**Product**
A self-driving industrial vacuum cleaner on wheels for the floors of airports and shopping centres.

**Who needs it, and why**
- Cleaning contractors who work halls at night, with few staff.
- Each machine is ordered singly and repaired on site by the customer's own electrician. Electrical and wearing parts must be catalogue items.

**Cleaning**
- Dry dust and litter on smooth, hard indoor floors.
- Cleaned strip at least 550 mm wide, ending within 20 mm of a wall.
- Suction up to 20 kPa; air flow at least 3,500 l/min.
- Dirt tank of at least 20 litres, carrying 15 kg. One cleaner empties it without hand tools.

**Getting about**
- At least 0.8 m/s on the level; ramps to 8 %; door sills to 10 mm.
- Turns right round in a 2.4 m aisle.
- At most 750 mm wide for 800 mm doors, 1,350 mm long for goods lifts, and 1,900 mm high.
- At most 300 kg, for the contractors' van lifts.
- One person can push it aside when it has no power.

**Among people**
- Senses obstacles near the floor and at 1.4 m or higher.
- Slows to 0.1 m/s before touching anything, and stops on touch.
- Stops before a stair edge when driving ahead.
- Emergency stop that does not depend on software.

**Power**
- 48 V, to suit the sites' chargers; 1,700 W continuous at most.
- Seven hours on a charge at low suction.

**Volume and cost**
- 12 a year.
- Parts and labour up to €30,000 a machine; tooling for the whole machine under €12,000.

**Maker**
- A small workshop for metal and plastic sheet, with two fitters.
- No hard moulding tools for large parts, and no room for long hand-finishing of body panels.

**Design reasoning**

**What the floor asks of the drive**

I take 230 kg for the machine and 15 kg of dirt, so 245 kg or 2,400 N. An 8 % ramp with 2 % rolling drag needs 2,400 × 0.10 = 240 N. Sills and emergency stops need more, but briefly. The aisle and the doors settle the layout before any force does.

**Turning in 2.4 m**

A steered wheel 670 mm ahead of a fixed axle, with 45° of lock, swings the outer front corner round a radius of about 1,240 mm. That needs 2.5 m. Two separately driven wheels turn the machine about the middle of their own axle instead. With this axle 165 mm from the front, the farthest point is the tail's corner, 1,022 mm away, so the circle is 2.04 m.

Driven wheels amidships would turn tighter, but need casters at both ends. At the foot of an 8 % ramp, casters 670 mm apart would leave the middle wheels hanging by about 13 mm. So the drive is in front, and two casters carry the rear on a beam that rocks about a central pin. This gives three-point support. The beam's 2.1° each way allows 17 mm between casters 460 mm apart.

With half the weight on the casters, each carries 600 N against a rating of 125 kg. The beam sees 600 × 230 = 138 N m. Its 30 × 40 × 2 tube, less the 30 mm hole for the pin's boss, has a modulus of 2,350 mm³, so 59 MPa.

**From motor to tyre**

Each 230 mm wheel has a 300 W, 3,000 rpm servomotor and a 36:1 reducer:

- Speed: 3,000 / 36 = 83 rpm, or 1.0 m/s.
- Torque: 0.95 × 36 × 0.75 = 26 N m a wheel, or 446 N for both.
- Peak: 60 N m a wheel, or 1,040 N.

A single-start worm would hold the machine fast when the power is off. A planetary stage with a three-start worm can be driven back. Spring brakes hold the machine, and their hand releases latch when it must be pushed.

The C45 wheel shaft is 25 mm thick and runs in two 6205 bearings. At 600 N a wheel the outer bearing carries 600 × 102.5 / 59 = 1,040 N, against a static rating near 7,800 N. At peak torque the key presses on the aluminium hub with 4,800 N over 42 mm², or 114 MPa; 6061-T6 yields at about 275 MPa.

**A nozzle that follows the floor**

The tool trails the wheels, so it also takes up what the tyres shed. Fixed to the frame, it would lift or dig in at every ramp. It hangs instead on two parallel links of 110 mm, which let it rise 28 mm and drop 13 mm while staying upright. A shoulder screw lets it roll by 2.5°.

The nozzle is a 634 mm length of aluminium channel with two rubber lips. Wall rollers stand 16 mm beyond the lips' ends. Most of the air enters by eight notches in the front lip. Their pitch of 88 mm runs the last ones out through the lip's ends; at 78 mm they would end 50 mm from the wall. One notch's share, 7.3 l/s, would move at only 3 m/s in the open channel, so sloping roofs narrow it and raise that to about 9 m/s. Nylon end skids with 30° ramps lift the tool over sills.

**Emptying the tank without lifting the fans**

Fans, filter, plate and silencer weigh about 9 kg. Latched on by hand, they would have to be held up while the tank came out. A self-locking actuator raises them by 100 mm on two guide rods.

The 330 mm stainless tank then slides out astern. Two guides centre it on its return, and two low pegs keep it home. At 20 kPa the lid is pulled down with 0.02 × 85,500 mm² = 1,710 N. A rigid seat ring passes this to the tank's wall, so the actuator needs only to close the soft gasket. Two springs press with 400 N; the gasket takes 210 N at most.

**Frame and skin for twelve a year**

The frame is welded from sawn S235 tube and laser-cut plate. With all 2,400 N midway between axle and casters, each 40 × 40 × 2 rail carries 200 N m, or 57 MPa.

The tooling limit rules out injection moulds for nine body panels. Glass-fibre laminating has cheap moulds, but 108 panels a year would take the hand-finishing time that the workshop lacks. The panels are vacuum-formed in ABS, which asks for draft, rounded edges and a router trim. Nylon blocks, sintered to fit the sloping panels, carry the pegs and screws.

**Stopping among people**

The contact edges give only 4 mm, which cannot stop the machine from 1 m/s. Twenty-eight sonars therefore look out: sixteen at 255 to 349 mm above the floor, twelve in a head on a mast. An echo within 600 mm limits the amplifiers to 0.05 m/s, and the edges stop it from there.

Two floor switches look about 290 mm ahead of the wheels. If 50 mm passes before braking starts, stopping from 1 m/s takes 2.1 m/s², or 510 N. The stop button acts through a two-channel safety relay.

**Power and wiring**

Four 12 V, 60 Ah batteries hold 2,880 Wh and sit low between the axles. Two 500 W fans leave 700 W of the 1,700 W for drives and controls. The drives' 2 × 300 W is shaft power, and level driving needs far less. Motors, amplifiers, computer cards and sensors are catalogue parts.

Cables run lengthwise under the deck in three combs, each in its own slot. Door leads have a slack loop, the hood's plug parts as the hood lifts, and the head's cable runs down inside the mast.

**Building and servicing**

1. Weld and coat the frame.
2. Fit drives, caster beam, skirt and floor tool.
3. Fit power plate and controls, then tank and suction head.
4. Fit rack, console, mast and head.
5. Fit front panels, then the two battery packs from the sides, then doors and hood.

To empty the tank, unlock and lift off the hood, hold the lift button, undo the hose's wing clip and the earth clip, and slide the tank out onto a trolley, still to be designed.

**Check against the brief**

- Cleaned strip: met, 634 mm over the lips. The notches would span 7 × 88 + 20 = 636 mm, and so reach the lip's ends. Wall gap: met for litter, to be tested for dust. With a roller touching, lips and last notch end 333 − 317 = 16 mm from the wall.
- Suction and air flow: to be tested.
- Tank: missed. It holds 25 litres gross, but only 14 litres lie below the inlet, so the usable volume falls short. The tank must be 72 mm taller and its inlet 72 mm higher (6 litres / 8.4 dm²), and the fit of hose, lift and hood be worked out anew. 15 kg: to be tested on the 3 mm deck, which has a 240 mm hole under the tank.
- Emptying without tools: met; it takes a key. By one cleaner: to be tested, as the full tank, once taller, weighs about 23 kg. It isn't lifted over the tail: each machine needs a tipping trolley, not in the model yet, whose tray bridges the 350 mm from tail to deck and rests on the deck's edge.
- Speed: met, 1.0 m/s against 0.8 m/s. Ramp: met, 240 N against 446 N.
- Sill: to be tested. Two casters striking it together from rest need 775 N, and so a tyre friction of 0.65. If the tyres slip, larger casters are needed.
- Turning: met, 2.04 m against 2.4 m.
- Size: met, 666 mm wide, 1,182 mm long and 1,669 mm high with the mast up, against 750, 1,350 and 1,900 mm.
- Mass: met by estimate, 230 kg against 300 kg; to be weighed.
- Pushing by hand: to be tested.
- Sensing height: met, 1,557 mm with the mast down, against 1,400 mm. Near the floor: not shown. The front sonars stand at 349 mm; how low they see must be worked out, and lower ones added if a shoe or bag escapes them.
- Slowing, stopping at stairs, emergency stop: to be tested. No floor switch looks astern. Two must be added at the tail's corners, to bar reversing over an edge and swinging the casters over it in a turn. Where they can see past the floor tool, and how their leads run forward, has still to be worked out.
- Stopping on touch: missed in part. The front contact edge starts 280 mm up, so lower objects meet the shell, tyres, frame or drives instead. A second edge must go lower down, clear of sills and of the floor switches' view. At a tall wall the head touches first, as it stands about 27 mm ahead of the front contact edge. The head needs a contact edge too, in series with that one. The sonars leave 13 mm of the head's rim for an edge 20 mm high, so its place, and its lead down the sliding mast, have still to be worked out. This and the other changes I ask for are not yet in the model below, and hold up its release.
- 48 V: met, 4 × 12 V. 1,700 W: to be measured.
- Seven hours: to be tested. Using 80 % of the charge allows 330 W on average.
- Catalogue parts: missed in part. Motors, batteries, sensors and filter are bought; the two circuit boards, tyres, lips, skids, wall rollers, guide bushes and seals are our own. Catalogue relay and fan-control modules must replace the boards; whether they fit in the same places is still to be checked. For the rest, catalogue parts must be found, unless the buyer agrees to spares from our stock.
- Cost and tooling: not costed; parts, labour and the panels' forming tools must be priced before release. Formed panels and cut sheet help to keep both low.

Two tight spots stay open. The lift's upper pin passes the tank's rim by only 2 mm, less the tank's play, so the pin must be shortened or the lift moved forward, and the first lift must be watched. A door forced past its check strap may yield at an estimated 45 to 65 N; the strap must hold it farther from the hinge, or the door be stiffened. A third lies in the wiring: uncoded, some two-way contact leads would fit each other's sockets, and the site's electrician unplugs them too. So each of these leads must get a plug coded to its own socket, on the new relay modules as well, and each contact is still tripped in turn at commissioning.

design.py (build123d, millimetres) builds the pieces and their assembly, and ends with product, the parts list, where each made piece names the folder of its shop programs. Its other words: bodies: what moves as one, the first standing still; joins: how the copies of a body hold; joints: a tree, each at 0 in the pose drawn; stops: copies that meet at the end of a range; loops: pins that close a linkage; couples: gears, screws, belts and cables; rolls: how it runs on the floor; springs: their two ends; cables: drawn only; order: each copy with the way it comes from, and how far; show: about six seconds of the product at work; along: threaded on before the wire is fixed; slings: cloth or cord fast to two bodies; bends: pressed aside as the other moves; carries: the load of its use; yearly: how many are made in a year; spec: the ratings, loads, sizes and flows of such a product; drives: what moves each axis; tools: tool points with their payload. Part 1 of 5:

FILE: design.py
"""Robosoft AutoVacC, an autonomous industrial vacuum cleaner.

The mast end (-x) leads and the floor tool trails; "near" is -y and "far" is +y.
Panels stand on the robot's datum, decks are drawn in plan, side plates in side view, round pieces about their axis.
"""
from functools import cache
from math import atan, atan2, cos, degrees, hypot, radians, sin, tan

from build123d import *


# ---- Shell. Such panels are usually laminated in glass fibre; here they are formed in ABS
WALL, DOOR_WALL, HOOD_WALL = 4, 3.7, 5
HALF_WIDTH, GAP = 322, 3
SILL_Z, BELT_Z, CREASE_Z, FOOT_Z = 261, 794, 886, 192
SIDE_AT, SIDE_LEAN, SIDE_TAPER = (183, 283, 892), 4.5, 2
ROOF_LINE, ROOF_CROWN_R = ((150, 1268), (450, 1205), (760, 1174)), 3000
BACK_LINE = ((1134, FOOT_Z), (953, 749), (755, 1155))
BROW_X, BROW_R, BROW_LEAN = 48, 850, 11
HOOD_TILT = 54  # the hood is drawn as it lies on its forming tool
BROW_EDGE_R, BACK_EDGE_R, ROOF_EDGE_R = 42, 60, 34
BELT_ROWS = ((BELT_Z - 10, 19, 4, 325, 92), (CREASE_Z + 20, 77, 16, 274, 36))  # height, front, sweep, half width, corner radius
BELT_SLOPE = 24
SEAM_LINE = ((392, 1195), (813, 685), (1076, FOOT_Z))
LINTEL_LINE = ((183, 892), (608, 963))
FIELD_TOP_LINE, FIELD_APEX_R = ((167, 799), (517, 877)), 70
FIELD_BACK_LINE = ((572, 858), (856, 515), (1044, FOOT_Z))
DOOR_BASE_Y = 255  # where the door's bevels run out on the forming tool
BASE_TOP_LINE, BASE_BACK_LINE = ((175, 956), (616, 972)), ((616, 972), (865, 663), (1176, FOOT_Z))
DOOR_WALL_SHIFT = (-1.1, DOOR_WALL, -1.5)
DOOR_X, DOOR_SILL_LINE = 159, ((420, SILL_Z), (630, 230), (790, FOOT_Z))
NOSE_ROWS = ((SILL_Z, 6, 120), (528, 9, 112), (BELT_Z, 18, 88))  # height, front, corner radius
NOSE_BOW_R, DRAFT, NOSE_END_X = 2600, 3, 148
VENT_Y, VENT_Z, VENT = 212, (755, 771), (70, 8)
SKIRT_TOP, SKIRT_BOTTOM, SKIRT_END_X, SKIRT_CORNER_R, SKIRT_EDGE_R = 188, 124, 1148, 78, 12
SKIRT_TIP_X, SKIRT_HEEL_X, SKIRT_OPENING = 800, 925, (1108, 262)
SKIRT_SCREW_X = (860, 1020)
TRIM_W, TRIM_T, DOOR_TRIM = 12, 4, (9, 3)
BUMPER_H, BUMPER_T, FRONT_BUMPER_Z, REAR_BUMPER_Z = 20, 6, 280, 146
FRONT_BUMPER_END, REAR_BUMPER_END, END_CAP = 133, 943, (14, 22, 7)
EDGE_LEAD_D, REAR_LEAD_Y, STRIP_LEAD_X = 6, -100, 385
UPPER_STRIP, LOWER_STRIP = (280, 170, 938), (228, 480, 967)  # lower edge, from, to
STRIP_T, STRIP_RAKE = 4, 12
SONAR_D, SONAR_Z, DOOR_SONAR_X = 40, 349, (413, 663)
NOSE_SONARS = ((130, 72, 0), (134, 200, 11), (134, 200, 47), (124, 200, 85))  # aimed from x, y, degrees off straight ahead
HOOD_SONARS = ((1029, 238, 341, 62), (1054, 243, 255, 32))  # aimed from x, y, z, degrees off straight astern
LOCK_AT, LOCK_D = (553, 835), 19
HOOD_LOCK_AT, HAND_HOLE_AT, HAND_HOLE = (-170, 245), (110, 1075), (130, 36)  # y and z
LOUVRES, LOUVRE, LOUVRE_PITCH = 7, (130, 8), 12
DOOR_SWING, STAY_X, STAY_Y, STAY = 100, 280, (220, 306), (20, 1.5)
HINGE_AT, HINGE_Z, KNUCKLE, KNUCKLES = (154, 320.8), 266, (8, 40), 13
HINGE_LEAF, HINGE_SCREW_Y, HINGE_SCREW_Z = (36, 1.5), 298, (306, 466, 586, 746)
BLOCK_SCREW_Y, BLOCK_Z = 272, (410, 690)
PILLAR_D, UPPER_PILLAR, LOWER_PILLAR, TIP_PILLAR = 36, (270, 1125), (215, 945), (520, 994)
STUD_NECK, STUD_HEAD, KEYHOLE_RISE, AERIAL_AT, AERIAL = 10, (18, 3), 14, (400, 1070), (20, 120, 2)
PEG_D, FOOT_PEG_X, ROOF_PEG, PILOT = 14, 1068, (412, 30), 3.8

# ---- Console, mast and head
CONSOLE_HALF, CHEEK_T, SKIN_T, SKIN_RECESS = 180, 4, 2, 1.5
CONSOLE_TOP, CONSOLE_BOTTOM, CONSOLE_END_X = 1292, 797, 350
CHIN_Z, CHIN_ANGLE, CONSOLE_R, CREST_X, CREST_R, CREST_ANGLE = 850, 22, 78, 150, 330, 36
CONSOLE_BOLT_Z, SHIM_T = (1000, 1090), 2
TAG_AT, TAG, TAG_PITCH = (60, 1180), (66, 42, 4), 48
CHEEK_PLUG_AT, CHEEK_PLUG = (37, 832), (34, 26)
CHEEK_SCREWS = ((53, 1253), (88, 1265), (97, 1082), (25, 1075), (85, 1030))
CONTROL_D, CONTROL_Y, STOP_Z, KEY_Z, BUTTON_Z = 22, 140, 1113, 1030, (1182, 985)
DISPLAY_Z, DISPLAY, DISPLAY_CUT, DISPLAY_SCREWS = 1075, (210, 120), (180, 90), (196, 106)
MAST_X, MAST_D, MAST_WALL, MAST_Z, MAST_TRAVEL = 110, 70, 3, (1098, 1568), 70
MAST_STOP_Z, GUIDE_PCD, GUIDE_LAND = 1126, 112, 12
COLLAR_R, COLLAR_TOP, COLLAR_SLOPE, COLLAR_END_X = 45, 1458, 40, 300
SLEEVE_D, SLEEVE_BORE, SLEEVE_H = 84, 70.5, 122
KNOB_Z, KNOB_STUD = 1386, 6  # DIN 6336
HEAD_X, HEAD_D, HEAD_WALL = 157, 362, 2.7
KEEL_Z, KEEL, DISH_Z, DISH_RIM, DISH_LEDGE_D = 1572, (98, 52), 1594, 15, 330
LID_Z, LID_RIM, LID_CROWN = 1659, 12, 10
GAUZE_T, GAUZE_HEM, GAUZE_SCREW_Z = 0.8, 2.5, 1602
RING_D, RING_T, HEAD_SONARS, HEAD_SONAR_Z = 344, 1.5, 12, 1627
PLUG_PCD, HEAD_PLATE_T, HEAD_MUX_X = 44, 6, 192

# ---- Frame
TUBE, POST, TUBE_WALL, TUBE_R = 40, 30, 2, 3
RAIL_X, RAIL_Y, FLOOR_Z = (50, 1085), 220, 260
RAIL_Z = FLOOR_Z - TUBE / 2
AXLE_X, BEAM_X = 165, 835
CROSS_X = (70, 305, 630, BEAM_X)
DECK_X, DECK_Z, DECK_T = (150, 800), 553, 3
DECK_POST_X, DECK_CROSS_X = (165, 690), (165, 335, 785)
DECK_RAIL_Z = DECK_Z - DECK_T - POST / 2
RIVET_NUTS, RIVET_FLANGE = {3: (5, 8), 6: (9, 14)}, 0.5  # thread: shank, length
TOWER_X, TOWER_Y, TOWER_TOP, PLATE_T = (165, 335), CONSOLE_HALF - CHEEK_T - SHIM_T - RIVET_FLANGE - POST / 2, 1150, 4
KEEPER_POST_TOP = 1012
SILL_X, SILL, SKIRT_RAIL_X, SKIRT_RAIL, SILL_END_X = 492, (50, 20), 539, 20, 1040
SILL_SCREW_X = 510
SKIRT_RAIL_Y = RAIL_Y + TUBE / 2 + SILL[0] - SKIRT_RAIL / 2
HINGE_PLATE_X, HINGE_HOLE = DECK_X[0] - PLATE_T, (262, 480)
DECK_SLOTS, DECK_SLOT, LIFT_LEAD_Y, GROMMET_D, WIDE_GROMMET_D, TOP_HOLE = ((250, 124), (250, -184)), (124, 38), 88, 20, 56, (260, -120)

# ---- Drives. Stations along the axle count outward from the inner face of the axle plate
WHEEL_D, RIM_D, TYRE_W, TYRE_R, COVER_D = 230, 186, 52, 14, 168
AXLE_Z, AXLE_Y, AXLE_PLATE_T = WHEEL_D / 2, RAIL_Y + TUBE / 2, 8
RIM_FROM, WEB_FROM, WEB_TO, RIM_TO = 16, 23, 53, 72
SHAFT_D, SHAFT_TIP, SHAFT_TAIL, KEY, KEY_AT = 25, 82, -158, (8, 7, 22), (35.5, -113)  # DIN 6885 keys
BEARING, BEARING_AT = (25, 52, 15), (-7, -66)  # 6205
HOUSING_D, HOUSING_L, SPIGOT_D, REDUCER_PCD, REDUCER_SPIGOT = 106, 70, 62, 85, (70, 4)
REDUCER_W, REDUCER_OFFSET, REDUCER_TOP, RATIO = 86, 50, 80, 36
REDUCER_Y = AXLE_Y - HOUSING_L - REDUCER_W / 2
MOTOR_X, MOTOR_Z, MOTOR_D, MOTOR_L, MOTOR_FLANGE, MOTOR_BOLTS = AXLE_X + REDUCER_OFFSET, AXLE_Z + REDUCER_TOP, 90, 190, 100, 81
COVER_T, COVER_RISE, COVER_FLAT = 1.5, 12, 20

# ---- Casters on a rocking beam
CASTER_D, CASTER_H, CASTER_TRAIL, CASTER_Y = 125, 155, 38, 230
CASTER_PLATE, CASTER_BOLTS, PAD_T = (105, 85), (80, 60), 8
BEAM, BEAM_HALF, BOSS, BUFFER = (30, 40), 235, (30, 33), (20, 9)
BEAM_Z = CASTER_H + PAD_T + BEAM[1] / 2
BEAM_PIN_D, BEAM_BUSH_D, LUG_T = 16, 22, 6

# ---- Floor tool: it rolls in a yoke, which floats on two parallel links
NOZZLE_X, NOZZLE, NOZZLE_WALL, NOZZLE_TOP, NOZZLE_HALF = 1067, (50, 40), 3, 58, 317
LIP_T, LIP_Z, LIP_SCREW_Z, LIP_SCREW_Y, CLAMP = 3, (1, 0), 30, (-280, -140, 0, 140, 280), (15, 2)
LIP_WEAR, NOTCHES, NOTCH, NOTCH_PITCH = 4, 8, (20, 10), 88  # the last notches run out through the lip's ends
NOZZLE_ROOF_T, NOZZLE_ROOF_SLOPE, THROAT_Y = 1.5, 3.5, 25
PLUG_W, PLUG_Y, PLUG_Z = 16, 309, 12
SKID_T, SKID_Z, SKID_RAMP, SKID_ANGLE, SKID_SCREW_Z = 10, 6, 16, 30, (24, 44)
CARRIER_T, GLIDER_AT, GLIDER_D, GLIDER_TRAIL, CARRIER_SCREW_X = 5, (1000, 262), 40, 10, 1052
ROLLER_X, ROLLER, ROLLER_LIFT = 1078, (48, 12), 4  # the rollers stand 4 proud of the rear bumper
LINK_X, LINK_L, LINK_Z, LINK_HALF, LINK_T, LINK_ARM = 910, 110, (90, 140), 50, 16, 14
PIN_D, LINK_BUSH_D, HANGER_Y, HANGER_T, FLOAT_UP, FLOAT_DOWN = 8, 10, 51.5, 8, 15, 7
ROLL, ROLL_Z, ROLL_BLOCK, YOKE_BAR, TAPE_T, ROLL_SCREW = 2.5, 50, (12, 96, 20), (14, 24), 0.8, (16, 6, 11)
HOSE_BORE, HOSE_WALL, SPIGOT_TOP = 50, 5, 125

# ---- Tank, motor block and lift
TANK_X, TANK_D, TANK_H, TANK_T, TANK_PLATE_T, INLET_Z = 600, 330, 298, 1.5, 3, 750  # 25 litres
TANK_Z = DECK_Z + TANK_PLATE_T
RIM_RING, SEAT_RING_D = (316, 364), 330
HANDLE_D, HANDLE_WALL, HANDLE_REACH, HANDLE_Z, HANDLE_R, HANDLE_SPREAD, HANDLE_TURN = 19, 1.5, 58, 760, 30, 20, 6
INLET_X = (755, 820)
TANK_FOOT_D, TANK_GUIDE, CRADLE_PEG, TANK_SWITCH_AT, TANK_SWITCH_EARS = TANK_D + 6, (3, 24), (35, 15, 6), (745, 0), 22
GASKET_T, GASKET_W, GASKET_SQUEEZE, BLOCK_T = 11, 14, 3, 8
BLOCK_PLATE_Z = TANK_Z + TANK_H + TANK_PLATE_T + GASKET_T - GASKET_SQUEEZE
BLOCK_TOP = BLOCK_PLATE_Z + BLOCK_T
FAN_Y, FAN_D, FAN_H, FAN_SEAL_T, FAN_SQUEEZE, FAN_MOTOR_D, FAN_INLET_D = 78, 145, 70, 5, 1.5, 88, 102
SILENCER_HALF, SILENCER_L, SILENCER_T, SILENCER_SCREWS = 92, 330, 2, (216, 310)
SNOUT, SNOUT_END_X, OUTLET_Z, DUCT_WALL = (100, 50), 788, 912, 3
FILTER_D, FILTER_H, FILTER_PCD = 270, 70, 292
LIFT_X, ROD_Y, ROD_D, LIFT, BUSH_D, BUSH_SCREWS = 400, 130, 20, 100, 32, 44
CLEVIS_PIN_H, CLEVIS_GAP, CLEVIS_T, CLEVIS_SCREWS = 22, 18, 3, 44
STROKE, LIFT_SPRING = 125, (2.2, 10.8, 9.5, 27)  # wire, mean diameter, turns, fitted length
ACTUATOR_L = BLOCK_PLATE_Z - DECK_Z - 2 * CLEVIS_PIN_H

# ---- Supply and controls
BATTERY, BATTERY_X, BATTERY_Y, POST_AT, BATTERY_POST = (170, 260, 210), (378, 552), 136, (55, 100), (18, 10)
TRAY_X, TRAY_HALF, TRAY_T, TRAY_LIP, STRAP = (290, 640), 297, 3, 28, (25, 1.5)
PACK_X, PAN_L, PAN_T, PAN_LIP_H, PAN_SLOT_Z, PAN_SCREWS = sum(BATTERY_X) / 2, 342, 2, 25, (10, 15), (100, 284)
PACK_PLUG_Z, PACK_PLUG, PACK_PLUG_EARS, LINK_FUSE_T = 440, (36, 24), 84, 1.5
POWER_X, POWER_HALF, POWER_T, POWER_SCREW_X = (715, 1012), 238, 6, (740, 905)
POWER_Z, EAR_T = FLOOR_Z + POWER_T, 3
GUARD_X, GUARD_Y, GUARD_T, GUARD_TOP, GUARD_SCREW_X = (715, 930), 203, 1.5, 516, 940
FUSE_AT, CONTACTOR_AT, CONVERTER_AT, REAR_MUX_AT, POWER_HOLE = (740, 50), (890, 150), (770, -108), (980, 75), (890, -20)
ISOLATOR_AT, ISOLATOR, SOCKET_AT, SOCKET = (775, 440), (56, 72, 44), (870, 440), (52, 64, 48)  # x and z; width, ears, depth
FUSE_EARS, CONTACTOR_EARS, CONVERTER_EARS, MUX_EARS = 96, 72, 162, 70
BOARD_T = 2
BOARD, BOARD_HOLES, STANDOFF_H, SUCTION_BOARD_AT = (140, 110), (130, 100), 10, (872, -125)
CONTROL_PLATE_Z, CONTROL_PLATE_T, CONTROL_SCREW_Z = (595, 790), 3, (615, 770)
RELAY_BOARD_Z, SAFETY_RELAY_Z, SAFETY_RELAY = 655, 748, (45, 110, 70)
SUCTION_SOCKETS = {"supply": (-49, 42), "near fan": (-46, 0), "far fan": (14, 0), "control": (0, -49), "feed": (39, 50), "pre-charge": (51, 50)}
RELAY_SOCKETS = {"near limits": (-56, 36), "supply": (-53, 47), "far limits": (-38, 36), "lift": (-42, 47), "front edge": (-23, 36), "near brake": (-32, 47),
                 "near floor": (-10, 36), "far brake": (-21, 47), "far floor": (6, 36), "contactor": (-7, 47), "near strip": (20, 36), "interlock": (7, 47),
                 "far strip": (31, 36), "rear edge": (42, 36), "zone": (53, 36), "control": (36, 47), "safety relay": (-20, -47)}
BUSBAR_AT, FUSE_BLOCK_AT, EARTH_AT, LOGIC_FUSE_AT, LOGIC_FUSE_EARS = (785, 50), (895, 58), (975, -70), (835, 118), 60
HOOD_PLUG_AT, HOOD_PLUG, HOOD_PLUG_EARS, HOOD_PLUG_Z, ARM_T = (1035, 153), (24, 20), 64, 304, 12
REED, REED_Y, REED_SCREWS, MAGNET = (6, 30, 14), 286, 18, (12, 5)
FLOOR_SWITCH_AT, FLOOR_SWITCH_EARS, FLOOR_SWITCH_AIM = (262, 305), 40, 40
SINK_T, SINK_Z, SINK_HALF, SINK_SCREW_Y, SINK_SCREW_Z = 6, (570, 785), 200, 188, (585, 770)
AMPLIFIER_AT, AMPLIFIER_EARS, FRONT_MUX_Z, SINK_HOLE_Z = (115, 690), 144, 620, 740
RACK_AT, RACK, RACK_FEET, DAMPER, CARDS, CARD_PITCH = (250, -40), (120, 200, 148), (90, 224), (20, 20), 5, 20.32  # 3U Eurocards
RACK_Z, CARD_Z, CARD_SCREWS = DECK_Z + DAMPER[1], 80, 122.5
MODEM_AT, MODEM_EARS = (260, 0), 120
LANE_Z, COMB_T, COMB_SCREW_Y, CLIP_H = 509, 6, 140, 11
INNER_ROW, MIDDLE_ROW, OUTER_ROW = -172, -183, -194
LANES = {"tank switch": (OUTER_ROW, 3), "suction": (MIDDLE_ROW, 4), "rear sonars": (INNER_ROW, 5), "near strip": (-160, 3), "near floor": (-150, 4), "near limits": (-140, 5),
         "near amplifier": (-100, 8), "near brake": (-76, 5), "front edge": (-62, 4), "console": (-48, 5), "key": (-36, 4), "rear edge": (24, 4), "interlock": (36, 4), "contactor": (48, 5),
         "supply": (62, 5), "far brake": (76, 5), "lift": (LIFT_LEAD_Y, 5), "far amplifier": (100, 8), "rack": (112, 7), "near fan": (124, 8), "far fan": (136, 8),
         "far limits": (146, 5), "far floor": (156, 4), "far strip": (166, 3)}  # y, diameter
TOWER_CLIP_Z, CHEEK_CLIP_X, CHEEK_CLIP_Z, DOOR_CLIP, HOOD_CLIP = (800, 980), 84, (900, 1056), (360, 392), (90, 380)

SIDES = (-1, 1)
X, Y, Z = Vector(1, 0, 0), Vector(0, 1, 0), Vector(0, 0, 1)
THROUGH = 2000
CUT, KEEP = Mode.SUBTRACT, Mode.INTERSECT


# ==== Features that many pieces share; each acts on the piece that is being built
def block(x, y, z, mode=Mode.ADD):
    """A box between two places on each axis; one number is a size about the middle."""
    spans = [sorted(v) if isinstance(v, tuple) else (-v / 2, v / 2) for v in (x, y, z)]
    with Locations(tuple(low for low, _ in spans)):
        Box(*(high - low for low, high in spans), align=Align.MIN, mode=mode)


def rods(d, starts, way, length, mode=Mode.ADD):
    with Locations(*[Plane(start, z_dir=way).location for start in starts]):
        Cylinder(d / 2, length, align=(Align.CENTER, Align.CENTER, Align.MIN), mode=mode)


def bores(d, starts, way, depth):
    rods(d, starts, way, depth, CUT)


def disc(d, z0, z1, mode=Mode.ADD):
    rods(d, [(0, 0, z0)], Z, z1 - z0, mode)


def turned(profile):
    """Revolves a list of (diameter, z) about the z axis."""
    with BuildSketch(Plane.XZ) as section:
        Polygon(*[(d / 2, z) for d, z in profile], align=None)
    revolve(section.sketch, Axis.Z)


def across(points, y, mode=Mode.ADD, radius=0):
    """A polygon of the side view, from one y to another."""
    with BuildSketch(Plane.XZ.offset(-max(y))) as outline:
        Polygon(*points, align=None)
        if radius:
            fillet(outline.vertices(), radius)
    extrude(outline.sketch, abs(y[1] - y[0]), dir=-Y, mode=mode)


def bent(plane, start, heading, steps, thickness):
    """The centre line of a bent strip. A step is a straight length, or (angle, inner radius) with left turns positive."""
    with BuildLine(mode=Mode.PRIVATE) as line:
        here = Vector(start)
        for step in steps:
            if isinstance(step, tuple):
                here = JernArc(here, X.rotate(Axis.Z, heading), step[1] + thickness / 2, step[0]) @ 1
                heading += step[0]
            else:
                here = PolarLine(here, step, heading) @ 1
    return plane.from_local_coords(line.wire())


def bent_strip(plane, start, heading, steps, thickness, width):
    with BuildSketch(plane.offset(-width / 2)) as section:
        trace(bent(Plane.XY, start, heading, steps, thickness), thickness)
    extrude(section.sketch, width, dir=plane.z_dir)


def corners(a, b):
    return [(i * a / 2, j * b / 2) for i in SIDES for j in SIDES]


def around(pcd, count, first=45):
    return [(pcd / 2 * cos(radians(first + 360 * k / count)), pcd / 2 * sin(radians(first + 360 * k / count))) for k in range(count)]


def holes(d, centres):
    with Locations(*centres):
        Circle(d / 2, mode=CUT)


def rivet_hole(d):
    return RIVET_NUTS[d][0] + 0.1


def facing(point, way, x_dir=None):
    return Plane(point, x_dir=x_dir, z_dir=way).location


def circle_through(points):
    """Centre x, centre z and radius of the arc through three points of the side view."""
    arc = Edge.make_three_point_arc(*points)
    return arc.arc_center.X, arc.arc_center.Y, arc.radius


def x_on(points, z):
    cx, cz, r = circle_through(points)
    return cx + (r**2 - (z - cz) ** 2) ** 0.5


def z_on(line, x):
    (x0, z0), (x1, z1) = line
    return z0 + (z1 - z0) * (x - x0) / (x1 - x0)


def within_arc(points, offset, mode):
    cx, cz, r = circle_through(points)
    with Locations(Location((cx, 0, cz), (90, 0, 180))):
        Cylinder(r + offset, THROUGH, mode=mode)


def mirrored(near_piece):
    with BuildPart() as far_piece:
        mirror(near_piece, Plane.XZ)
    return far_piece.part


# ==== Shell
def flank(side, inset=0):
    """The plane of the shoulders' and the hood's side; its normal points outward."""
    x, y, z = SIDE_AT
    normal = Vector(tan(radians(SIDE_TAPER)), side, tan(radians(SIDE_LEAN))).normalized()
    return Plane(Vector(x, side * y, z) - normal * inset, z_dir=normal)


@cache
def upper_body(inset):
    """Shoulders and hood as one solid, inset from the outer skin."""
    cx, cz, r = circle_through(ROOF_LINE)
    lean, crown, top, half = radians(BROW_LEAN), ROOF_CROWN_R - inset, cz - r - inset, 450
    with BuildPart() as body:
        block((-200, 1300), 800, (100, 1400))
        within_arc(BACK_LINE, -inset, KEEP)
        with Locations(Location((BROW_X + BROW_R * cos(lean), 0, CREASE_Z - BROW_R * sin(lean)), (0, BROW_LEAN, 0))):
            Cylinder(BROW_R - inset, 2 * THROUGH, mode=KEEP)
        for side in SIDES:
            split(bisect_by=flank(side, inset), keep=Keep.BOTTOM)
        with BuildSketch(Plane.YZ.offset(cx)):
            eaves = top - crown + (crown**2 - half**2) ** 0.5
            with BuildLine():
                ThreePointArc((-half, eaves), (0, top), (half, eaves))
                Polyline((half, eaves), (half, top + half), (-half, top + half), (-half, eaves))
            make_face()
        revolve(axis=Axis((cx, 0, cz), Y), revolution_arc=30, mode=CUT)
        uprights = lambda: [e for e in body.edges() if e.bounding_box().size.Z > BELT_Z and abs(e.center().Y) > CONSOLE_HALF]
        fillet([e for e in uprights() if e.center().X > TANK_X], BACK_EDGE_R - inset)
        fillet([e for e in uprights() if e.center().X < DOOR_X], BROW_EDGE_R - inset)
        fillet(body.faces().filter_by(GeomType.TORUS).sort_by(SortBy.AREA)[-1].edges(), ROOF_EDGE_R - inset)
    return body.part


def nose_half_width(x, inset):
    return HALF_WIDTH - inset / cos(radians(DRAFT)) + (x - NOSE_END_X) * tan(radians(DRAFT))


def nose_plan(z, front, corner, inset, end):
    with BuildSketch(Plane.XY.offset(z), mode=Mode.PRIVATE) as plan:
        Polygon(*[(x, side * nose_half_width(x, inset)) for x, side in ((-50, -1), (end, -1), (end, 1), (-50, 1))], align=None)
        with Locations((front + NOSE_BOW_R, 0)):
            Circle(NOSE_BOW_R - inset, mode=KEEP)
        fillet([v for v in plan.vertices() if v.X < end - 1], corner - inset)
    return plan.sketch


@cache
def nose_body(inset, end=NOSE_END_X + 12):
    with BuildPart() as body:
        loft([nose_plan(*row, inset, end) for row in NOSE_ROWS])
    return body.part


def port_on(body, x, y, z, heading):
    """Where a level ray leaves a skin, and the skin's normal there."""
    ray = Axis((x, y, z), X.rotate(Axis.Z, heading))
    point, normal = max(body.find_intersection_points(ray), key=lambda hit: hit[0].dot(ray.direction))
    return point, normal * (1 if normal.dot(ray.direction) > 0 else -1)


NOSE_PORTS = [port_on(nose_body(0), x, s * y, SONAR_Z, 180 - s * a) for s in SIDES for x, y, a in NOSE_SONARS]
HOOD_PORTS = [port_on(upper_body(0), x, s * y, z, s * a) for s in SIDES for x, y, z, a in HOOD_SONARS]
FRONT_LEAD = port_on(nose_body(0), DOOR_X / 2, 0, FRONT_BUMPER_Z + BUMPER_H / 2, 180)[0]
DOOR_PORTS = [(Vector(x, s * HALF_WIDTH, SONAR_Z), Y * s) for s in SIDES for x in DOOR_SONAR_X]
STRIP_LEADS = {s: Vector(STRIP_LEAD_X, s * HALF_WIDTH, UPPER_STRIP[0] + BUMPER_H / 2) for s in SIDES}
HOOD_LOCK_PORT = port_on(upper_body(0), DECK_X[1], *HOOD_LOCK_AT, 0)


def sonar_ports(ports):
    for point, normal in ports:
        bores(SONAR_D, [point + normal], -normal, 16)


def vent_outlines():
    with BuildSketch(Plane.YZ, mode=Mode.PRIVATE) as vents:
        with Locations(*[(s * VENT_Y, z) for s in SIDES for z in VENT_Z]):
            SlotOverall(*VENT)
    return vents.sketch


@cache
def make_front_shell():
    with BuildPart() as shell:
        add(nose_body(0, NOSE_END_X))
        add(nose_body(WALL), mode=CUT)
        extrude(vent_outlines(), NOSE_END_X, dir=X, mode=CUT)
        sonar_ports(NOSE_PORTS)
        bores(EDGE_LEAD_D, [FRONT_LEAD - X], X, 3 * WALL)
    return shell.part


def belt_plan(z, front, sweep, half, corner, inset):
    x_at = lambda y: front + inset + (y - CONSOLE_HALF) * tan(radians(sweep))
    outer, inner, end = half - inset, CONSOLE_HALF - 60, 2 * DOOR_X
    with BuildSketch(Plane.XY.offset(z), mode=Mode.PRIVATE) as plan:
        Polygon((x_at(outer), -outer), (end, -outer), (end, -inner), (x_at(inner), -inner), align=None)
        fillet(plan.vertices().group_by(Axis.Y)[0].sort_by(Axis.X)[0], corner - inset)
    return plan.sketch


@cache
def shoulder_body(inset):
    """The upper body, with the sloping belt that widens it to the front shell."""
    with BuildPart() as body:
        loft([belt_plan(*row, inset / cos(radians(BELT_SLOPE))) for row in BELT_ROWS], ruled=True)
        add(upper_body(inset))
    return body.part


def lintel(offset):
    return [(x, z + offset) for x, z in LINTEL_LINE]


def seam_circle(offset, mode=KEEP):
    cx, cz, r = circle_through(SEAM_LINE)
    with Locations((cx, cz)):
        Circle(r + offset, mode=mode)


def shoulder_outline():
    low, back = lintel(-TRIM_W / 2), DOOR_X - 9
    with BuildSketch(Plane.XZ.offset(CONSOLE_HALF + 1), mode=Mode.PRIVATE) as outline:
        Polygon((0, BELT_Z + 1), (back, BELT_Z + 1), (low[0][0] - 11, low[0][1] - 2), (900, z_on(low, 900)), (900, CONSOLE_TOP), (0, CONSOLE_TOP), align=None)
        seam_circle(-GAP / 2)
        fillet([v for v in outline.vertices() if back < v.X < low[0][0] and v.Y < CREASE_Z], 11)
    return outline.sketch


@cache
def make_near_shoulder():
    with BuildPart() as shoulder:
        add(shoulder_body(0))
        add(shoulder_body(WALL), mode=CUT)
        extrude(shoulder_outline(), HALF_WIDTH, dir=-Y, mode=KEEP)
    return shoulder.part


def make_far_shoulder():
    return mirrored(make_near_shoulder())


def bevel_outline(top, back, apex_r, margin, y):
    """Straight top and arched back of the door's raised field; front and bottom run out past the trimmed edges."""
    low, left = FOOT_Z - margin, DOOR_X - margin
    cx, cz, r = circle_through(back)
    apex = Edge.make_line(*[(x, z_on(top, x)) for x in (left, 900)]).find_intersection_points(Edge.make_circle(r, Plane((cx, cz, 0))))[0]
    middle = (apex.Y + low) / 2
    with BuildSketch(Plane.XZ.offset(y), mode=Mode.PRIVATE) as outline:
        with BuildLine():
            Polyline((x_on(back, low), low), (left, low), (left, z_on(top, left)), apex)
            ThreePointArc(apex, (x_on(back, middle), middle), (x_on(back, low), low))
        make_face()
        fillet(outline.vertices().sort_by(Axis.Y)[-1], apex_r)
    return outline.sketch


@cache
def door_body():
    with BuildPart() as body:
        loft([bevel_outline(BASE_TOP_LINE, BASE_BACK_LINE, 8, 60, DOOR_BASE_Y), bevel_outline(FIELD_TOP_LINE, FIELD_BACK_LINE, FIELD_APEX_R, 15, HALF_WIDTH)], ruled=True)
    return body.part


def door_outline():
    top = lintel(-TRIM_W / 2 - 2)
    with BuildSketch(Plane.XZ, mode=Mode.PRIVATE) as outline:
        with BuildLine():
            Polyline(DOOR_SILL_LINE[0], (DOOR_X, SILL_Z), (DOOR_X, BELT_Z), (top[0][0] - 4, top[0][1] - 1), (1200, z_on(top, 1200)), (1200, FOOT_Z), DOOR_SILL_LINE[2])
            ThreePointArc(*DOOR_SILL_LINE)
        make_face()
        seam_circle(-TRIM_W / 2 - 2)
    return outline.sketch


@cache
def make_near_door():
    with BuildPart() as door:
        add(door_body())
        add(door_body().moved(Pos(DOOR_WALL_SHIFT)), mode=CUT)
        extrude(door_outline(), 2 * HALF_WIDTH, dir=-Y, mode=KEEP)
        sonar_ports(DOOR_PORTS[:2])
        bores(LOCK_D + 0.2, [(LOCK_AT[0], -HALF_WIDTH, LOCK_AT[1])], Y, 2 * WALL)
        bores(EDGE_LEAD_D, [STRIP_LEADS[-1]], Y, 2 * WALL)
    return door.part


def make_far_door():
    return mirrored(make_near_door())


def hood_slots():
    """The exhaust's louvres, and two hand holes that also let in the fans' cooling air"""
    louvres = [(0, OUTLET_Z + (k - LOUVRES // 2) * LOUVRE_PITCH, LOUVRE) for k in range(LOUVRES)]
    hand_holes = [(s * HAND_HOLE_AT[0], HAND_HOLE_AT[1], HAND_HOLE) for s in SIDES]
    with BuildSketch(mode=Mode.PRIVATE) as slots:
        for y, z, size in louvres + hand_holes:
            with Locations((Vector(x_on(BACK_LINE, z), y, z).rotate(Axis.Y, -HOOD_TILT).X, y)):
                SlotOverall(*size, rotation=90)
    return slots.sketch


@cache
def make_hood():
    with BuildPart(mode=Mode.PRIVATE) as upright:
        add(upper_body(0))
        add(upper_body(HOOD_WALL), mode=CUT)
        within_arc(SEAM_LINE, GAP / 2, CUT)
        split(bisect_by=Plane.XY.offset(FOOT_Z))
        sonar_ports(HOOD_PORTS)
        point, normal = HOOD_LOCK_PORT
        bores(LOCK_D + 0.2, [point + normal], -normal, 2 * HOOD_WALL)
    with BuildPart() as hood:
        add(upright.part, rotation=(0, -HOOD_TILT, 0))
        extrude(hood_slots(), THROUGH, dir=Z, mode=CUT)
    return hood.part


@cache
def skirt_body(inset):
    foot, widest = SKIRT_BOTTOM - 10, REAR_BUMPER_Z + BUMPER_H
    flare = (widest - foot) * tan(radians(DRAFT)) - inset
    with BuildPart() as body:
        with BuildSketch(Plane.XY.offset(foot)):
            with Locations((SKIRT_END_X + flare, 0)):
                RectangleRounded(460, 2 * (HALF_WIDTH + flare), SKIRT_CORNER_R + flare, align=(Align.MAX, Align.CENTER))
        extrude(amount=SKIRT_TOP - foot - inset, taper=DRAFT)
        fillet(body.faces().sort_by(Axis.Z)[-1].edges(), SKIRT_EDGE_R - inset)
    return body.part


SKIRT_SCREWS = [(x, s * SKIRT_RAIL_Y, SKIRT_TOP - WALL) for s in SIDES for x in SKIRT_SCREW_X]
REAR_LEAD = port_on(skirt_body(0), NOZZLE_X, REAR_LEAD_Y, REAR_BUMPER_Z + BUMPER_H / 2, 0)[0]
SKIRT_RAKE = ((SKIRT_TIP_X, SKIRT_TOP - WALL - 1), (SKIRT_HEEL_X, SKIRT_BOTTOM))


def skirt_opening():
    with BuildSketch(mode=Mode.PRIVATE) as opening:
        with Locations((SKIRT_OPENING[0], 0)):
            RectangleRounded(SKIRT_OPENING[0] - SKIRT_TIP_X + 40, 2 * SKIRT_OPENING[1], 30, align=(Align.MAX, Align.CENTER))
    return opening.sketch


@cache
def make_skirt():
    with BuildPart() as skirt:
        add(skirt_body(0))
        add(skirt_body(WALL), mode=CUT)
        across([*SKIRT_RAKE, (THROUGH, SKIRT_BOTTOM), (THROUGH, FLOOR_Z), (SKIRT_TIP_X, FLOOR_Z)], (-THROUGH, THROUGH), KEEP)
        extrude(skirt_opening(), FLOOR_Z, mode=CUT)
        bores(5.5, SKIRT_SCREWS, Z, WALL)
        bores(EDGE_LEAD_D, [REAR_LEAD + X], -X, 3 * WALL)
    return skirt.part


def make_hood_trim():
    with BuildPart() as trim:
        add(upper_body(-TRIM_T))
        add(upper_body(0), mode=CUT)
        within_arc(SEAM_LINE, TRIM_W / 2, KEEP)
        within_arc(SEAM_LINE, -TRIM_W / 2, CUT)
        split(bisect_by=Plane.XY.offset(FOOT_Z))
    return trim.part


@cache
def make_near_lintel_trim():
    low, high, start = lintel(-TRIM_W / 2), lintel(TRIM_W / 2), LINTEL_LINE[0][0] - 4
    with BuildPart() as trim:
        across([(start, z_on(low, start)), (900, z_on(low, 900)), (900, z_on(high, 900)), (start, z_on(high, start))], (-HALF_WIDTH, 0))
        within_arc(SEAM_LINE, -TRIM_W / 2 - 1, KEEP)
        split(bisect_by=flank(-1, -0.05))
        split(bisect_by=flank(-1, -TRIM_T), keep=Keep.BOTTOM)
    return trim.part


def make_far_lintel_trim():
    return mirrored(make_near_lintel_trim())


@cache
def make_near_door_trim():
    (width, thickness), (x, z) = DOOR_TRIM, lintel(-TRIM_W / 2 - 3)[0]
    edge = [(DOOR_X, SILL_Z), (DOOR_X, BELT_Z), (x - 4, z)]
    with BuildPart() as trim:
        across(edge + [(x + width, z) for x, z in edge[::-1]], (-2 * HALF_WIDTH, 0))
        add(door_body().moved(Pos(0, -thickness, 0)), mode=KEEP)
        add(door_body(), mode=CUT)
    return trim.part


def make_far_door_trim():
    return mirrored(make_near_door_trim())


def rubbing_strip(z, start, end):
    with BuildSketch(Plane.XZ.offset(-STRIP_T / 2)) as outline:
        Polygon((start, z), (end, z), (end - STRIP_RAKE, z + BUMPER_H), (start, z + BUMPER_H), align=None)
    extrude(outline.sketch, STRIP_T, dir=-Y)


def make_upper_strip():
    with BuildPart() as strip:
        rubbing_strip(*UPPER_STRIP)
    return strip.part


def make_lower_strip():
    with BuildPart() as strip:
        rubbing_strip(*LOWER_STRIP)
        within_arc(DOOR_SILL_LINE, 0, CUT)
        block((0, DOOR_SILL_LINE[0][0] + 135), 10, THROUGH, CUT)
    return strip.part


def make_front_bumper():
    with BuildPart() as bumper:
        add(nose_body(-BUMPER_T))
        add(nose_body(0, NOSE_END_X), mode=CUT)
        block((-50, FRONT_BUMPER_END), THROUGH, (FRONT_BUMPER_Z, FRONT_BUMPER_Z + BUMPER_H), KEEP)
    return bumper.part


def make_rear_bumper():
    with BuildPart() as bumper:
        add(skirt_body(-BUMPER_T))
        add(skirt_body(0), mode=CUT)
        block((REAR_BUMPER_END, THROUGH), THROUGH, (REAR_BUMPER_Z, REAR_BUMPER_Z + BUMPER_H), KEEP)
    return bumper.part


def make_bumper_cap():
    length, height, thickness = END_CAP
    with BuildPart() as cap:
        with BuildSketch():
            RectangleRounded(length, height, 5)
        extrude(amount=thickness)
        fillet(cap.faces().sort_by(Axis.Z)[-1].edges(), 2.5)
    return cap.part


def make_panel_block():
    """Bonded inside the front shell; takes a screw through the hinge plate"""
    front, back = HINGE_PLATE_X - 19, HINGE_PLATE_X
    with BuildPart() as pad:
        with BuildSketch():
            Polygon(*[(x, nose_half_width(x, WALL + 0.05)) for x in (back, front)], (front, BLOCK_SCREW_Y - 10), (back, BLOCK_SCREW_Y - 10), align=None)
        extrude(amount=25, both=True)
        bores(PILOT, [(back, BLOCK_SCREW_Y, 0)], -X, 16)
    return pad.part


def pillar(x, z, seat_y, stud=False):
    """Bonded inside a shoulder, square to its seat. Its stud hangs in a keyhole of the console, or it takes the screw that keeps them there"""
    length = Vector(flank(1, WALL + 0.05).intersect(Axis((x, 0, z), Y))).Y - seat_y
    slope, neck, (head_d, head_t) = hypot(tan(radians(SIDE_TAPER)), tan(radians(SIDE_LEAN))), -CHEEK_T - 0.2, STUD_HEAD
    with BuildPart() as post:
        disc(PILLAR_D, 0, 2 * length)
        split(bisect_by=Plane((0, 0, length), z_dir=(slope, 0, 1)), keep=Keep.BOTTOM)
        if stud:
            turned([(0, 0), (STUD_NECK, 0), (STUD_NECK, neck), (head_d - 1.6, neck), (head_d, neck - 0.8), (head_d, neck - head_t), (0, neck - head_t)])
        else:
            disc(PILOT, 0, 16, CUT)
    return post.part


def pillar_place(side, x, z, seat_y):
    return facing((x, side * seat_y, z), Y * side, (tan(radians(SIDE_TAPER)), 0, tan(radians(SIDE_LEAN))))


def make_upper_pillar():
    return pillar(*UPPER_PILLAR, CONSOLE_HALF, stud=True)


def make_lower_pillar():
    return pillar(*LOWER_PILLAR, CONSOLE_HALF, stud=True)


def make_tip_pillar():
    return pillar(*TIP_PILLAR, RAIL_Y + POST / 2)


def pegs(points):
    with Locations(*points):
        Cone(PEG_D / 2 - 2, PEG_D / 2, 6, align=(Align.CENTER, Align.CENTER, Align.MIN))
    rods(PEG_D, [Vector(p) + Z * 6 for p in points], Z, 12)


def make_hood_foot():
    """Bonded inside the hood, in a jig that copies the frame's holes and so takes up the panel's scatter; its peg drops into the main rail"""
    with BuildPart() as foot:
        block((FOOT_PEG_X - 14, 1200), 30, (FLOOR_Z, FLOOR_Z + 36))
        within_arc(BACK_LINE, -HOOD_WALL - 0.05, KEEP)
        pegs([(FOOT_PEG_X, 0, FLOOR_Z - 16)])
    return foot.part


def make_roof_block():
    """Bonded under the hood's roof; its pegs drop into the top plate"""
    x, y = ROOF_PEG
    with BuildPart() as pad:
        block((x - 12, x + 12), 2 * y + 24, (TOWER_TOP + PLATE_T, CONSOLE_TOP))
        add(upper_body(HOOD_WALL), mode=KEEP)
        pegs([(x, s * y, TOWER_TOP + PLATE_T - 16) for s in SIDES])
    return pad.part


def make_plug_arm():
    """Bonded inside the hood's back; holds the hood's plug over its socket"""
    (x, y), half = HOOD_PLUG_AT, HOOD_PLUG_EARS / 2 + 6
    with BuildPart() as arm:
        block((x - HOOD_PLUG[0] / 2, 1200), (y - half, y + half), (HOOD_PLUG_Z, HOOD_PLUG_Z + ARM_T))
        block((FOOT_PEG_X + 8, 1200), (y - half, y + half), (HOOD_PLUG_Z - 28, HOOD_PLUG_Z + ARM_T))
        within_arc(BACK_LINE, -HOOD_WALL - 0.05, KEEP)
        block((x - 7, x + 7), (y - 20, y + 20), THROUGH, CUT)
        bores(PILOT, [(x, y + s * HOOD_PLUG_EARS / 2, HOOD_PLUG_Z) for s in SIDES], Z, ARM_T)
    return arm.part


def funnel(wall, mode):
    with BuildSketch(Plane((SNOUT_END_X + 2, 0, OUTLET_Z), Y, X), mode=Mode.PRIVATE) as mouth:
        Rectangle(SNOUT[0] + 4 + 2 * wall, SNOUT[1] + 4 + 2 * wall)
    with BuildSketch(Plane((SNOUT_END_X + 122, 0, OUTLET_Z), Y, X), mode=Mode.PRIVATE) as bell:
        Rectangle(LOUVRE[0] + 34 + 2 * wall, (LOUVRES + 1) * LOUVRE_PITCH + 2 * wall)
    loft([mouth.sketch, bell.sketch], ruled=True, mode=mode)


def make_exhaust_duct():
    """Bonded behind the hood's louvres. The snout blows across a gap into its wider mouth, and so draws the warm air under the hood out too"""
    with BuildPart() as duct:
        block((SNOUT_END_X, THROUGH), LOUVRE[0] + 54, (OUTLET_Z - 66, OUTLET_Z + 56))
        within_arc(BACK_LINE, -HOOD_WALL - DUCT_WALL, CUT)
        funnel(DUCT_WALL, Mode.ADD)
        funnel(0, CUT)
        within_arc(BACK_LINE, -HOOD_WALL - 0.05, KEEP)
    return duct.part


def make_stay_block():
    """Bonded inside a door; takes the screw of its check strap"""
    with BuildPart() as pad:
        block(2 * STAY[0], (STAY_Y[1] - 9, HALF_WIDTH - DOOR_WALL), (DECK_Z - 30, DECK_Z))
        bores(PILOT, [(0, STAY_Y[1], DECK_Z)], -Z, 16)
    return pad.part


def make_check_strap():
    """Hangs in a bight between deck and door, and is taut when the door stands wide open"""
    (width, t), (inner, outer), hinge, r = STAY, STAY_Y, Vector(HINGE_AT), 25
    taut = round((hinge + (Vector(STAY_X, outer) - hinge).rotate(Axis.Z, DOOR_SWING) - Vector(STAY_X, inner)).length)
    level = outer - inner - 2 * (r + 3 + t)
    leg = (taut - level - radians(180) * (r + 3 + t)) / 2
    with BuildPart() as strap:
        bent_strip(Plane.YZ, (inner - 9, DECK_Z + t / 2), 0, [level - 1, (-90, 3), leg, (180, r), leg, (-90, 3), 19], t, width)
        bores(5.5, [(0, y, DECK_Z) for y in STAY_Y], Z, t)  # eyelets
    return strap.part


def make_aerial():
    with BuildPart() as aerial:
        block(*AERIAL[:2], (0, AERIAL[2]))
        block(10, 14, (0, 8))  # socket
    return aerial.part


CUP_OUTSIDE = [(SONAR_D - 1, 0), (SONAR_D - 0.1, -0.5), (SONAR_D - 0.1, -9), (SONAR_D + 6, -9), (SONAR_D + 6, -12)]
CUP_INSIDE = [(37, 0), (36.1, -0.5), (36.1, -8), (20, -8), (20, -12)]


def make_sonar_cup():
    with BuildPart() as cup:
        turned(CUP_OUTSIDE + CUP_INSIDE[::-1])
    return cup.part


def make_sonar():
    with BuildPart() as sonar:
        disc(36, -8, -1.5)
        disc(33, -2, -1.5, CUT)
        block(10, 6, (-14, -8))
    return sonar.part


def hinge_half(first):
    """Knuckles of one leaf of the piano hinge, with notches for those of the other."""
    (d, length), half = KNUCKLE, KNUCKLES * KNUCKLE[1] / 2
    rods(d, [(0, 0, k * length - half + 0.15) for k in range(first, KNUCKLES, 2)], Z, length - 0.3)
    bores(d + 0.6, [(0, 0, k * length - half - 0.15) for k in range(1 - first, KNUCKLES, 2)], Z, length + 0.3)


HINGE_L = KNUCKLES * KNUCKLE[1]
HINGE_MID_Z = HINGE_Z + HINGE_L / 2

def make_frame_leaf():
    r, (width, t) = KNUCKLE[0] / 2, HINGE_LEAF
    with BuildPart() as leaf:
        block((-r, t - r), (0, width), HINGE_L - 0.3)
        hinge_half(0)
        disc(r, 1 - HINGE_L / 2, HINGE_L / 2 - 1)
        bores(4.5, [(-r, HINGE_AT[1] - HINGE_SCREW_Y, z - HINGE_MID_Z) for z in HINGE_SCREW_Z], X, t)
    return leaf.part


def make_door_leaf():
    r, (width, t) = KNUCKLE[0] / 2, HINGE_LEAF
    with BuildPart() as leaf:
        block((0, width), (r - t, r), HINGE_L - 0.3)
        hinge_half(1)
        disc(r + 0.1, -HINGE_L, HINGE_L, CUT)
    return leaf.part


CAM_Z, CAM_T = -16.8, 2.5


def make_lock_body():
    with BuildPart() as body:
        turned([(14, 3), (20, 3), (23, 1.5), (23, 0), (LOCK_D, 0), (LOCK_D, CAM_Z + 0.2), (12, CAM_Z + 0.2), (12, 0), (14, 0)])
    return body.part


def make_lock_barrel():
    with BuildPart() as barrel:
        turned([(0, 3), (13.9, 3), (13.9, 0.1), (11.9, 0.1), (11.9, CAM_Z), (0, CAM_Z)])
        block(7, 7, (CAM_Z - CAM_T + 0.2, CAM_Z))
        block(1.6, 8, (-4, 3), CUT)
        disc(4, CAM_Z - CAM_T, CAM_Z + 7, CUT)
    return barrel.part


def make_lock_cam():
    with BuildPart() as cam:
        with BuildSketch(Plane.XY.offset(CAM_Z - CAM_T)):
            SlotCenterPoint((-13, 0), (0, 0), 18)
            Rectangle(7.1, 7.1, mode=CUT)
        extrude(amount=CAM_T)
    return cam.part


def make_panel_nut(d):
    with BuildPart() as nut:
        with BuildSketch():
            RegularPolygon(d / 2 + 2.5, 6, major_radius=False)
            Circle(d / 2, mode=CUT)
        extrude(amount=4)
    return nut.part


# ==== Console
SKIN_X, SKIN_TOP = SKIN_RECESS, CONSOLE_TOP - SKIN_RECESS
CHIN_L = (CHIN_Z - CONSOLE_BOTTOM) / cos(radians(CHIN_ANGLE))
CHIN_X = (CHIN_Z - CONSOLE_BOTTOM) * tan(radians(CHIN_ANGLE))
CHIN_BEND = (3 + SKIN_T / 2) * tan(radians(CHIN_ANGLE / 2))
SKIN = dict(plane=Plane.XZ, start=(SKIN_X + SKIN_T / 2 + CHIN_X, CONSOLE_BOTTOM), heading=90 + CHIN_ANGLE, thickness=SKIN_T, steps=[
    CHIN_L - CHIN_BEND, (-CHIN_ANGLE, 3), CONSOLE_TOP - CONSOLE_R - CHIN_Z - CHIN_BEND, (-90, CONSOLE_R - SKIN_RECESS - SKIN_T),
    CREST_X - CONSOLE_R, (-CREST_ANGLE, CREST_R - SKIN_RECESS - SKIN_T), 6])
CONTROLS = [(-CONTROL_Y, z) for z in (STOP_Z, KEY_Z, *BUTTON_Z)]
DISPLAY_HOLES = [(y, DISPLAY_Z + z) for y, z in corners(*DISPLAY_SCREWS)]
TAG_HOLES = [(TAG_AT[0] + s * TAG_PITCH / 2, TAG_AT[1] - 2) for s in SIDES]
CONSOLE_BOLTS = [(x, z) for x in TOWER_X for z in CONSOLE_BOLT_Z]


def console_outline(recess=0):
    with BuildSketch(Plane.XZ, mode=Mode.PRIVATE) as outline:
        with BuildLine():
            front = Polyline((DECK_X[0] - 10, CONSOLE_BOTTOM), (CHIN_X + recess, CONSOLE_BOTTOM), (recess, CHIN_Z), (recess, CONSOLE_TOP - CONSOLE_R))
            brow = JernArc(front @ 1, Y, CONSOLE_R - recess, -90)
            top = PolarLine(brow @ 1, CREST_X - CONSOLE_R, 0)
            crest = JernArc(top @ 1, X, CREST_R - recess, -CREST_ANGLE)
            tip = PolarLine(crest @ 1, CONSOLE_END_X - (crest @ 1).X, -CREST_ANGLE, length_mode=LengthMode.HORIZONTAL)
            Polyline(tip @ 1, (CONSOLE_END_X, CONSOLE_BOLT_Z[0] - 25), (LOWER_PILLAR[0] + 20, LOWER_PILLAR[1] - 35), front @ 0)
        make_face()
    return outline.sketch


def make_console_cheek():
    with BuildPart() as cheek:
        extrude(console_outline(), CHEEK_T / 2, both=True)
        with BuildSketch(Plane.XZ), Locations(*[(x, z + KEYHOLE_RISE) for x, z in (UPPER_PILLAR, LOWER_PILLAR)]):
            Circle(STUD_HEAD[0] / 2 + 0.5)
            SlotCenterPoint((0, -KEYHOLE_RISE / 2), (0, 0), STUD_NECK + 0.4)
        extrude(amount=CHEEK_T, both=True, mode=CUT)
        for d, places in ((6.6, CONSOLE_BOLTS), (4, TAG_HOLES + list(CHEEK_SCREWS)), (CHEEK_PLUG[1], [CHEEK_PLUG_AT])):
            bores(d, [(x, -CHEEK_T, z) for x, z in places], Y, 2 * CHEEK_T)
    return cheek.part


def make_console_shim():
    """Slid in from astern when the console stands square. It is picked from sheets of 1 to 3, to fill what the two weldments leave"""
    (front, back), (low, high) = TOWER_X, CONSOLE_BOLT_Z
    with BuildPart() as shim:
        with BuildSketch(Plane.XZ):
            with Locations(((front + back) / 2, (low + high) / 2)):
                RectangleRounded(back - front + POST, high - low + POST, 5)
                RectangleRounded(back - front - POST, high - low - POST, 10, mode=CUT)
            holes(6.6, CONSOLE_BOLTS)
        extrude(amount=SHIM_T / 2, both=True)
    return shim.part


def make_console_skin():
    with BuildPart() as skin:
        bent_strip(**SKIN, width=2 * (CONSOLE_HALF - CHEEK_T))
        bores(MAST_D + 2, [(MAST_X, 0, SKIN_TOP + 1)], -Z, 10)
        bores(CONTROL_D + 0.3, [(0, y, z) for y, z in CONTROLS], X, 10)  # IEC 60947 panel holes
        bores(3.4, [(0, y, z) for y, z in DISPLAY_HOLES], X, 10)
        block((0, 10), DISPLAY_CUT[0], (DISPLAY_Z - DISPLAY_CUT[1] / 2, DISPLAY_Z + DISPLAY_CUT[1] / 2), CUT)
    return skin.part


def make_yellow_plate():
    width, height, t = TAG
    with BuildPart() as tag:
        across([(-width / 2, -height / 2), (width / 2, -height / 2), (width / 2 - 3, height / 2), (3 - width / 2, height / 2)], (-t / 2, t / 2), radius=5)
        bores(4.5, [(x - TAG_AT[0], -t, z - TAG_AT[1]) for x, z in TAG_HOLES], Y, 2 * t)
    return tag.part


CHEEK_PLUG_OUTSIDE = [(CHEEK_PLUG[1] - 1.1, -5), (CHEEK_PLUG[1] - 0.1, -4.5), (CHEEK_PLUG[1] - 0.1, 0), (CHEEK_PLUG[0], 0), (CHEEK_PLUG[0], 0.8)]


def make_cheek_plug():
    with BuildPart() as plug:
        turned([(0, -5), *CHEEK_PLUG_OUTSIDE, (0, 0.8)])
    return plug.part


COLLAR = dict(plane=Plane.XY, start=(COLLAR_END_X, COLLAR_R - SKIN_T / 2), heading=180, thickness=SKIN_T,
              steps=[COLLAR_END_X - MAST_X, (180, COLLAR_R - SKIN_T), COLLAR_END_X - MAST_X])
COLLAR_PLANE = Plane((MAST_X, 0, COLLAR_TOP - COLLAR_R * tan(radians(COLLAR_SLOPE))), x_dir=X.rotate(Axis.Y, COLLAR_SLOPE), z_dir=Z.rotate(Axis.Y, COLLAR_SLOPE))


def make_collar():
    wrap = Shell.extrude(bent(**COLLAR).moved(Pos(0, 0, TOWER_TOP)), Z * (KEEL_Z - TOWER_TOP))
    with BuildPart() as console:
        extrude(console_outline(SKIN_RECESS - 0.2), CONSOLE_HALF, both=True)
    with BuildPart() as collar:
        for face in wrap.faces():
            thicken(split(face, COLLAR_PLANE, Keep.BOTTOM, mode=Mode.PRIVATE).cut(console.part).faces(), SKIN_T / 2, both=True)
        bores(KNOB_STUD + 2, [(0, 0, KNOB_Z)], X, MAST_X)
    return collar.part


def make_collar_top():
    slope, half = radians(COLLAR_SLOPE), COLLAR_R - SKIN_T - 0.2
    shift = SKIN_T * tan(slope)
    with BuildPart() as top:
        with BuildSketch():
            with Locations((shift, 0)):
                Ellipse(half / cos(slope), half)
                Rectangle((COLLAR_END_X + 6 - MAST_X) / cos(slope), 2 * half, align=(Align.MIN, Align.CENTER))
            with Locations((shift / 2, 0)):
                Ellipse((MAST_D / 2 + 0.6) / cos(slope) + shift / 2, MAST_D / 2 + 0.8, mode=CUT)
        extrude(amount=-SKIN_T)
    return top.part


def make_mast_sleeve():
    with BuildPart() as sleeve:
        disc(SLEEVE_D, 0, 2 * SLEEVE_H)
        disc(SLEEVE_BORE, 0, 2 * SLEEVE_H, CUT)
        split(bisect_by=Plane((0, 0, SLEEVE_H), z_dir=COLLAR_PLANE.z_dir), keep=Keep.BOTTOM)
        bores(KNOB_STUD, [(0, 0, KNOB_Z - SKIN_TOP)], -X, SLEEVE_D)
    return sleeve.part


def make_clamp_knob():
    """z = 0 is the stud's tip."""
    with BuildPart() as knob:
        with BuildSketch(Plane.XY.offset(23)):
            Circle(16)
            holes(12, around(38, 6, 0))
        extrude(amount=9)
        fillet(knob.edges().filter_by(Axis.Z), 2)
        disc(13, 13, 23)
        disc(KNOB_STUD, 0, 13)
    return knob.part


def control_barrel():
    disc(CONTROL_D, -14, 0)
    block(15, 15, (-40, -14))


def make_stop_button():
    with BuildPart() as button:
        turned([(0, 0), (28, 0), (28, 3), (18, 3), (18, 7), (32, 7), (32, 16), (0, 16)])
        fillet(button.edges().sort_by(Axis.Z)[-1], 7)
        control_barrel()
    return button.part


def make_key_switch():
    with BuildPart() as switch:
        turned([(0, 0), (28, 0), (28, 4), (24, 7), (0, 7)])
        block(2, 10, (2, 7), CUT)
        control_barrel()
    return switch.part


def make_push_button():
    with BuildPart() as button:
        turned([(0, 0), (28, 0), (28, 3), (25, 5), (20, 5), (20, 4), (0, 4)])
        control_barrel()
    return button.part


def make_operator_panel():
    with BuildPart() as panel:
        with BuildSketch():
            RectangleRounded(*DISPLAY, 8)
            holes(3.4, corners(*DISPLAY_SCREWS))
        extrude(amount=3)
        block(DISPLAY_CUT[0] - 1, DISPLAY_CUT[1] - 1, (-30, 0))
        block(150, (4, 40), (1.5, 3), CUT)
        with Locations((0, -24, 3)), GridLocations(20, 18, 8, 2):
            Box(14, 12, 2)
        block(40, 12, (-38, -30))
    return panel.part


# ==== Mast and head
def make_mast():
    with BuildPart() as mast:
        disc(MAST_D, 0, MAST_Z[1] - MAST_Z[0])
        disc(MAST_D - 2 * MAST_WALL, 0, THROUGH, CUT)
        extrude(mast_slot(), MAST_D, dir=X, mode=CUT)
    return mast.part


def mast_slot():
    """The stop screw runs in it: it ends the travel and keeps the head from turning"""
    with BuildSketch(Plane.YZ, mode=Mode.PRIVATE) as slot:
        with Locations((0, MAST_STOP_Z - MAST_Z[0] + MAST_TRAVEL / 2)):
            SlotCenterToCenter(MAST_TRAVEL, 6.3, rotation=90)
    return slot.sketch


GUIDE_H, GUIDE_FLANGE, GUIDE_D, GUIDE_RELIEF, GUIDE_WASHER = 36, 6, 90, 75, (15, 5.3, 2)
GUIDE_OUTSIDE = [(GUIDE_D - 2, GUIDE_H), (GUIDE_D, GUIDE_H - 1), (GUIDE_D, GUIDE_FLANGE), (GUIDE_PCD + 18, GUIDE_FLANGE), (GUIDE_PCD + 18, 0)]
GUIDE_INSIDE = [(GUIDE_RELIEF + 2, GUIDE_H), (GUIDE_RELIEF, GUIDE_H - 1), (GUIDE_RELIEF, GUIDE_LAND + 3), (SLEEVE_BORE, GUIDE_LAND), (SLEEVE_BORE, 0)]
GUIDE_SCREWS = [(MAST_X + x, y) for x, y in around(GUIDE_PCD, 4)]


def make_mast_guide():
    """Hangs under the top plate. It floats by 1.5 on its screws, which are tightened when the mast has centred it; its short land lets the mast lean"""
    with BuildPart() as guide:
        turned(GUIDE_OUTSIDE + GUIDE_INSIDE[::-1])
        bores(8, around(GUIDE_PCD, 4), Z, GUIDE_FLANGE)
        bores(6, [(0, 0, TOWER_TOP - MAST_STOP_Z)], X, GUIDE_D)
    return guide.part


PLUG_TOP = KEEL_Z - MAST_Z[1] - 0.1  # the dish's sheet thins least at the keel
PLUG_OUTSIDE = [(MAST_D - 2 * MAST_WALL - 2.2, -22), (MAST_D - 2 * MAST_WALL - 0.2, -21), (MAST_D - 2 * MAST_WALL - 0.2, 0), (MAST_D, 0), (MAST_D, PLUG_TOP)]
PLUG_INSIDE = [(GROMMET_D, -22), (GROMMET_D, PLUG_TOP)]
PLUG_SCREWS = [(MAST_X + x, y) for x, y in around(PLUG_PCD, 4)]


def make_mast_plug():
    with BuildPart() as plug:
        turned(PLUG_OUTSIDE + PLUG_INSIDE[::-1])
        bores(4, [(x, y, PLUG_TOP) for x, y in around(PLUG_PCD, 4)], -Z, 12)
    return plug.part
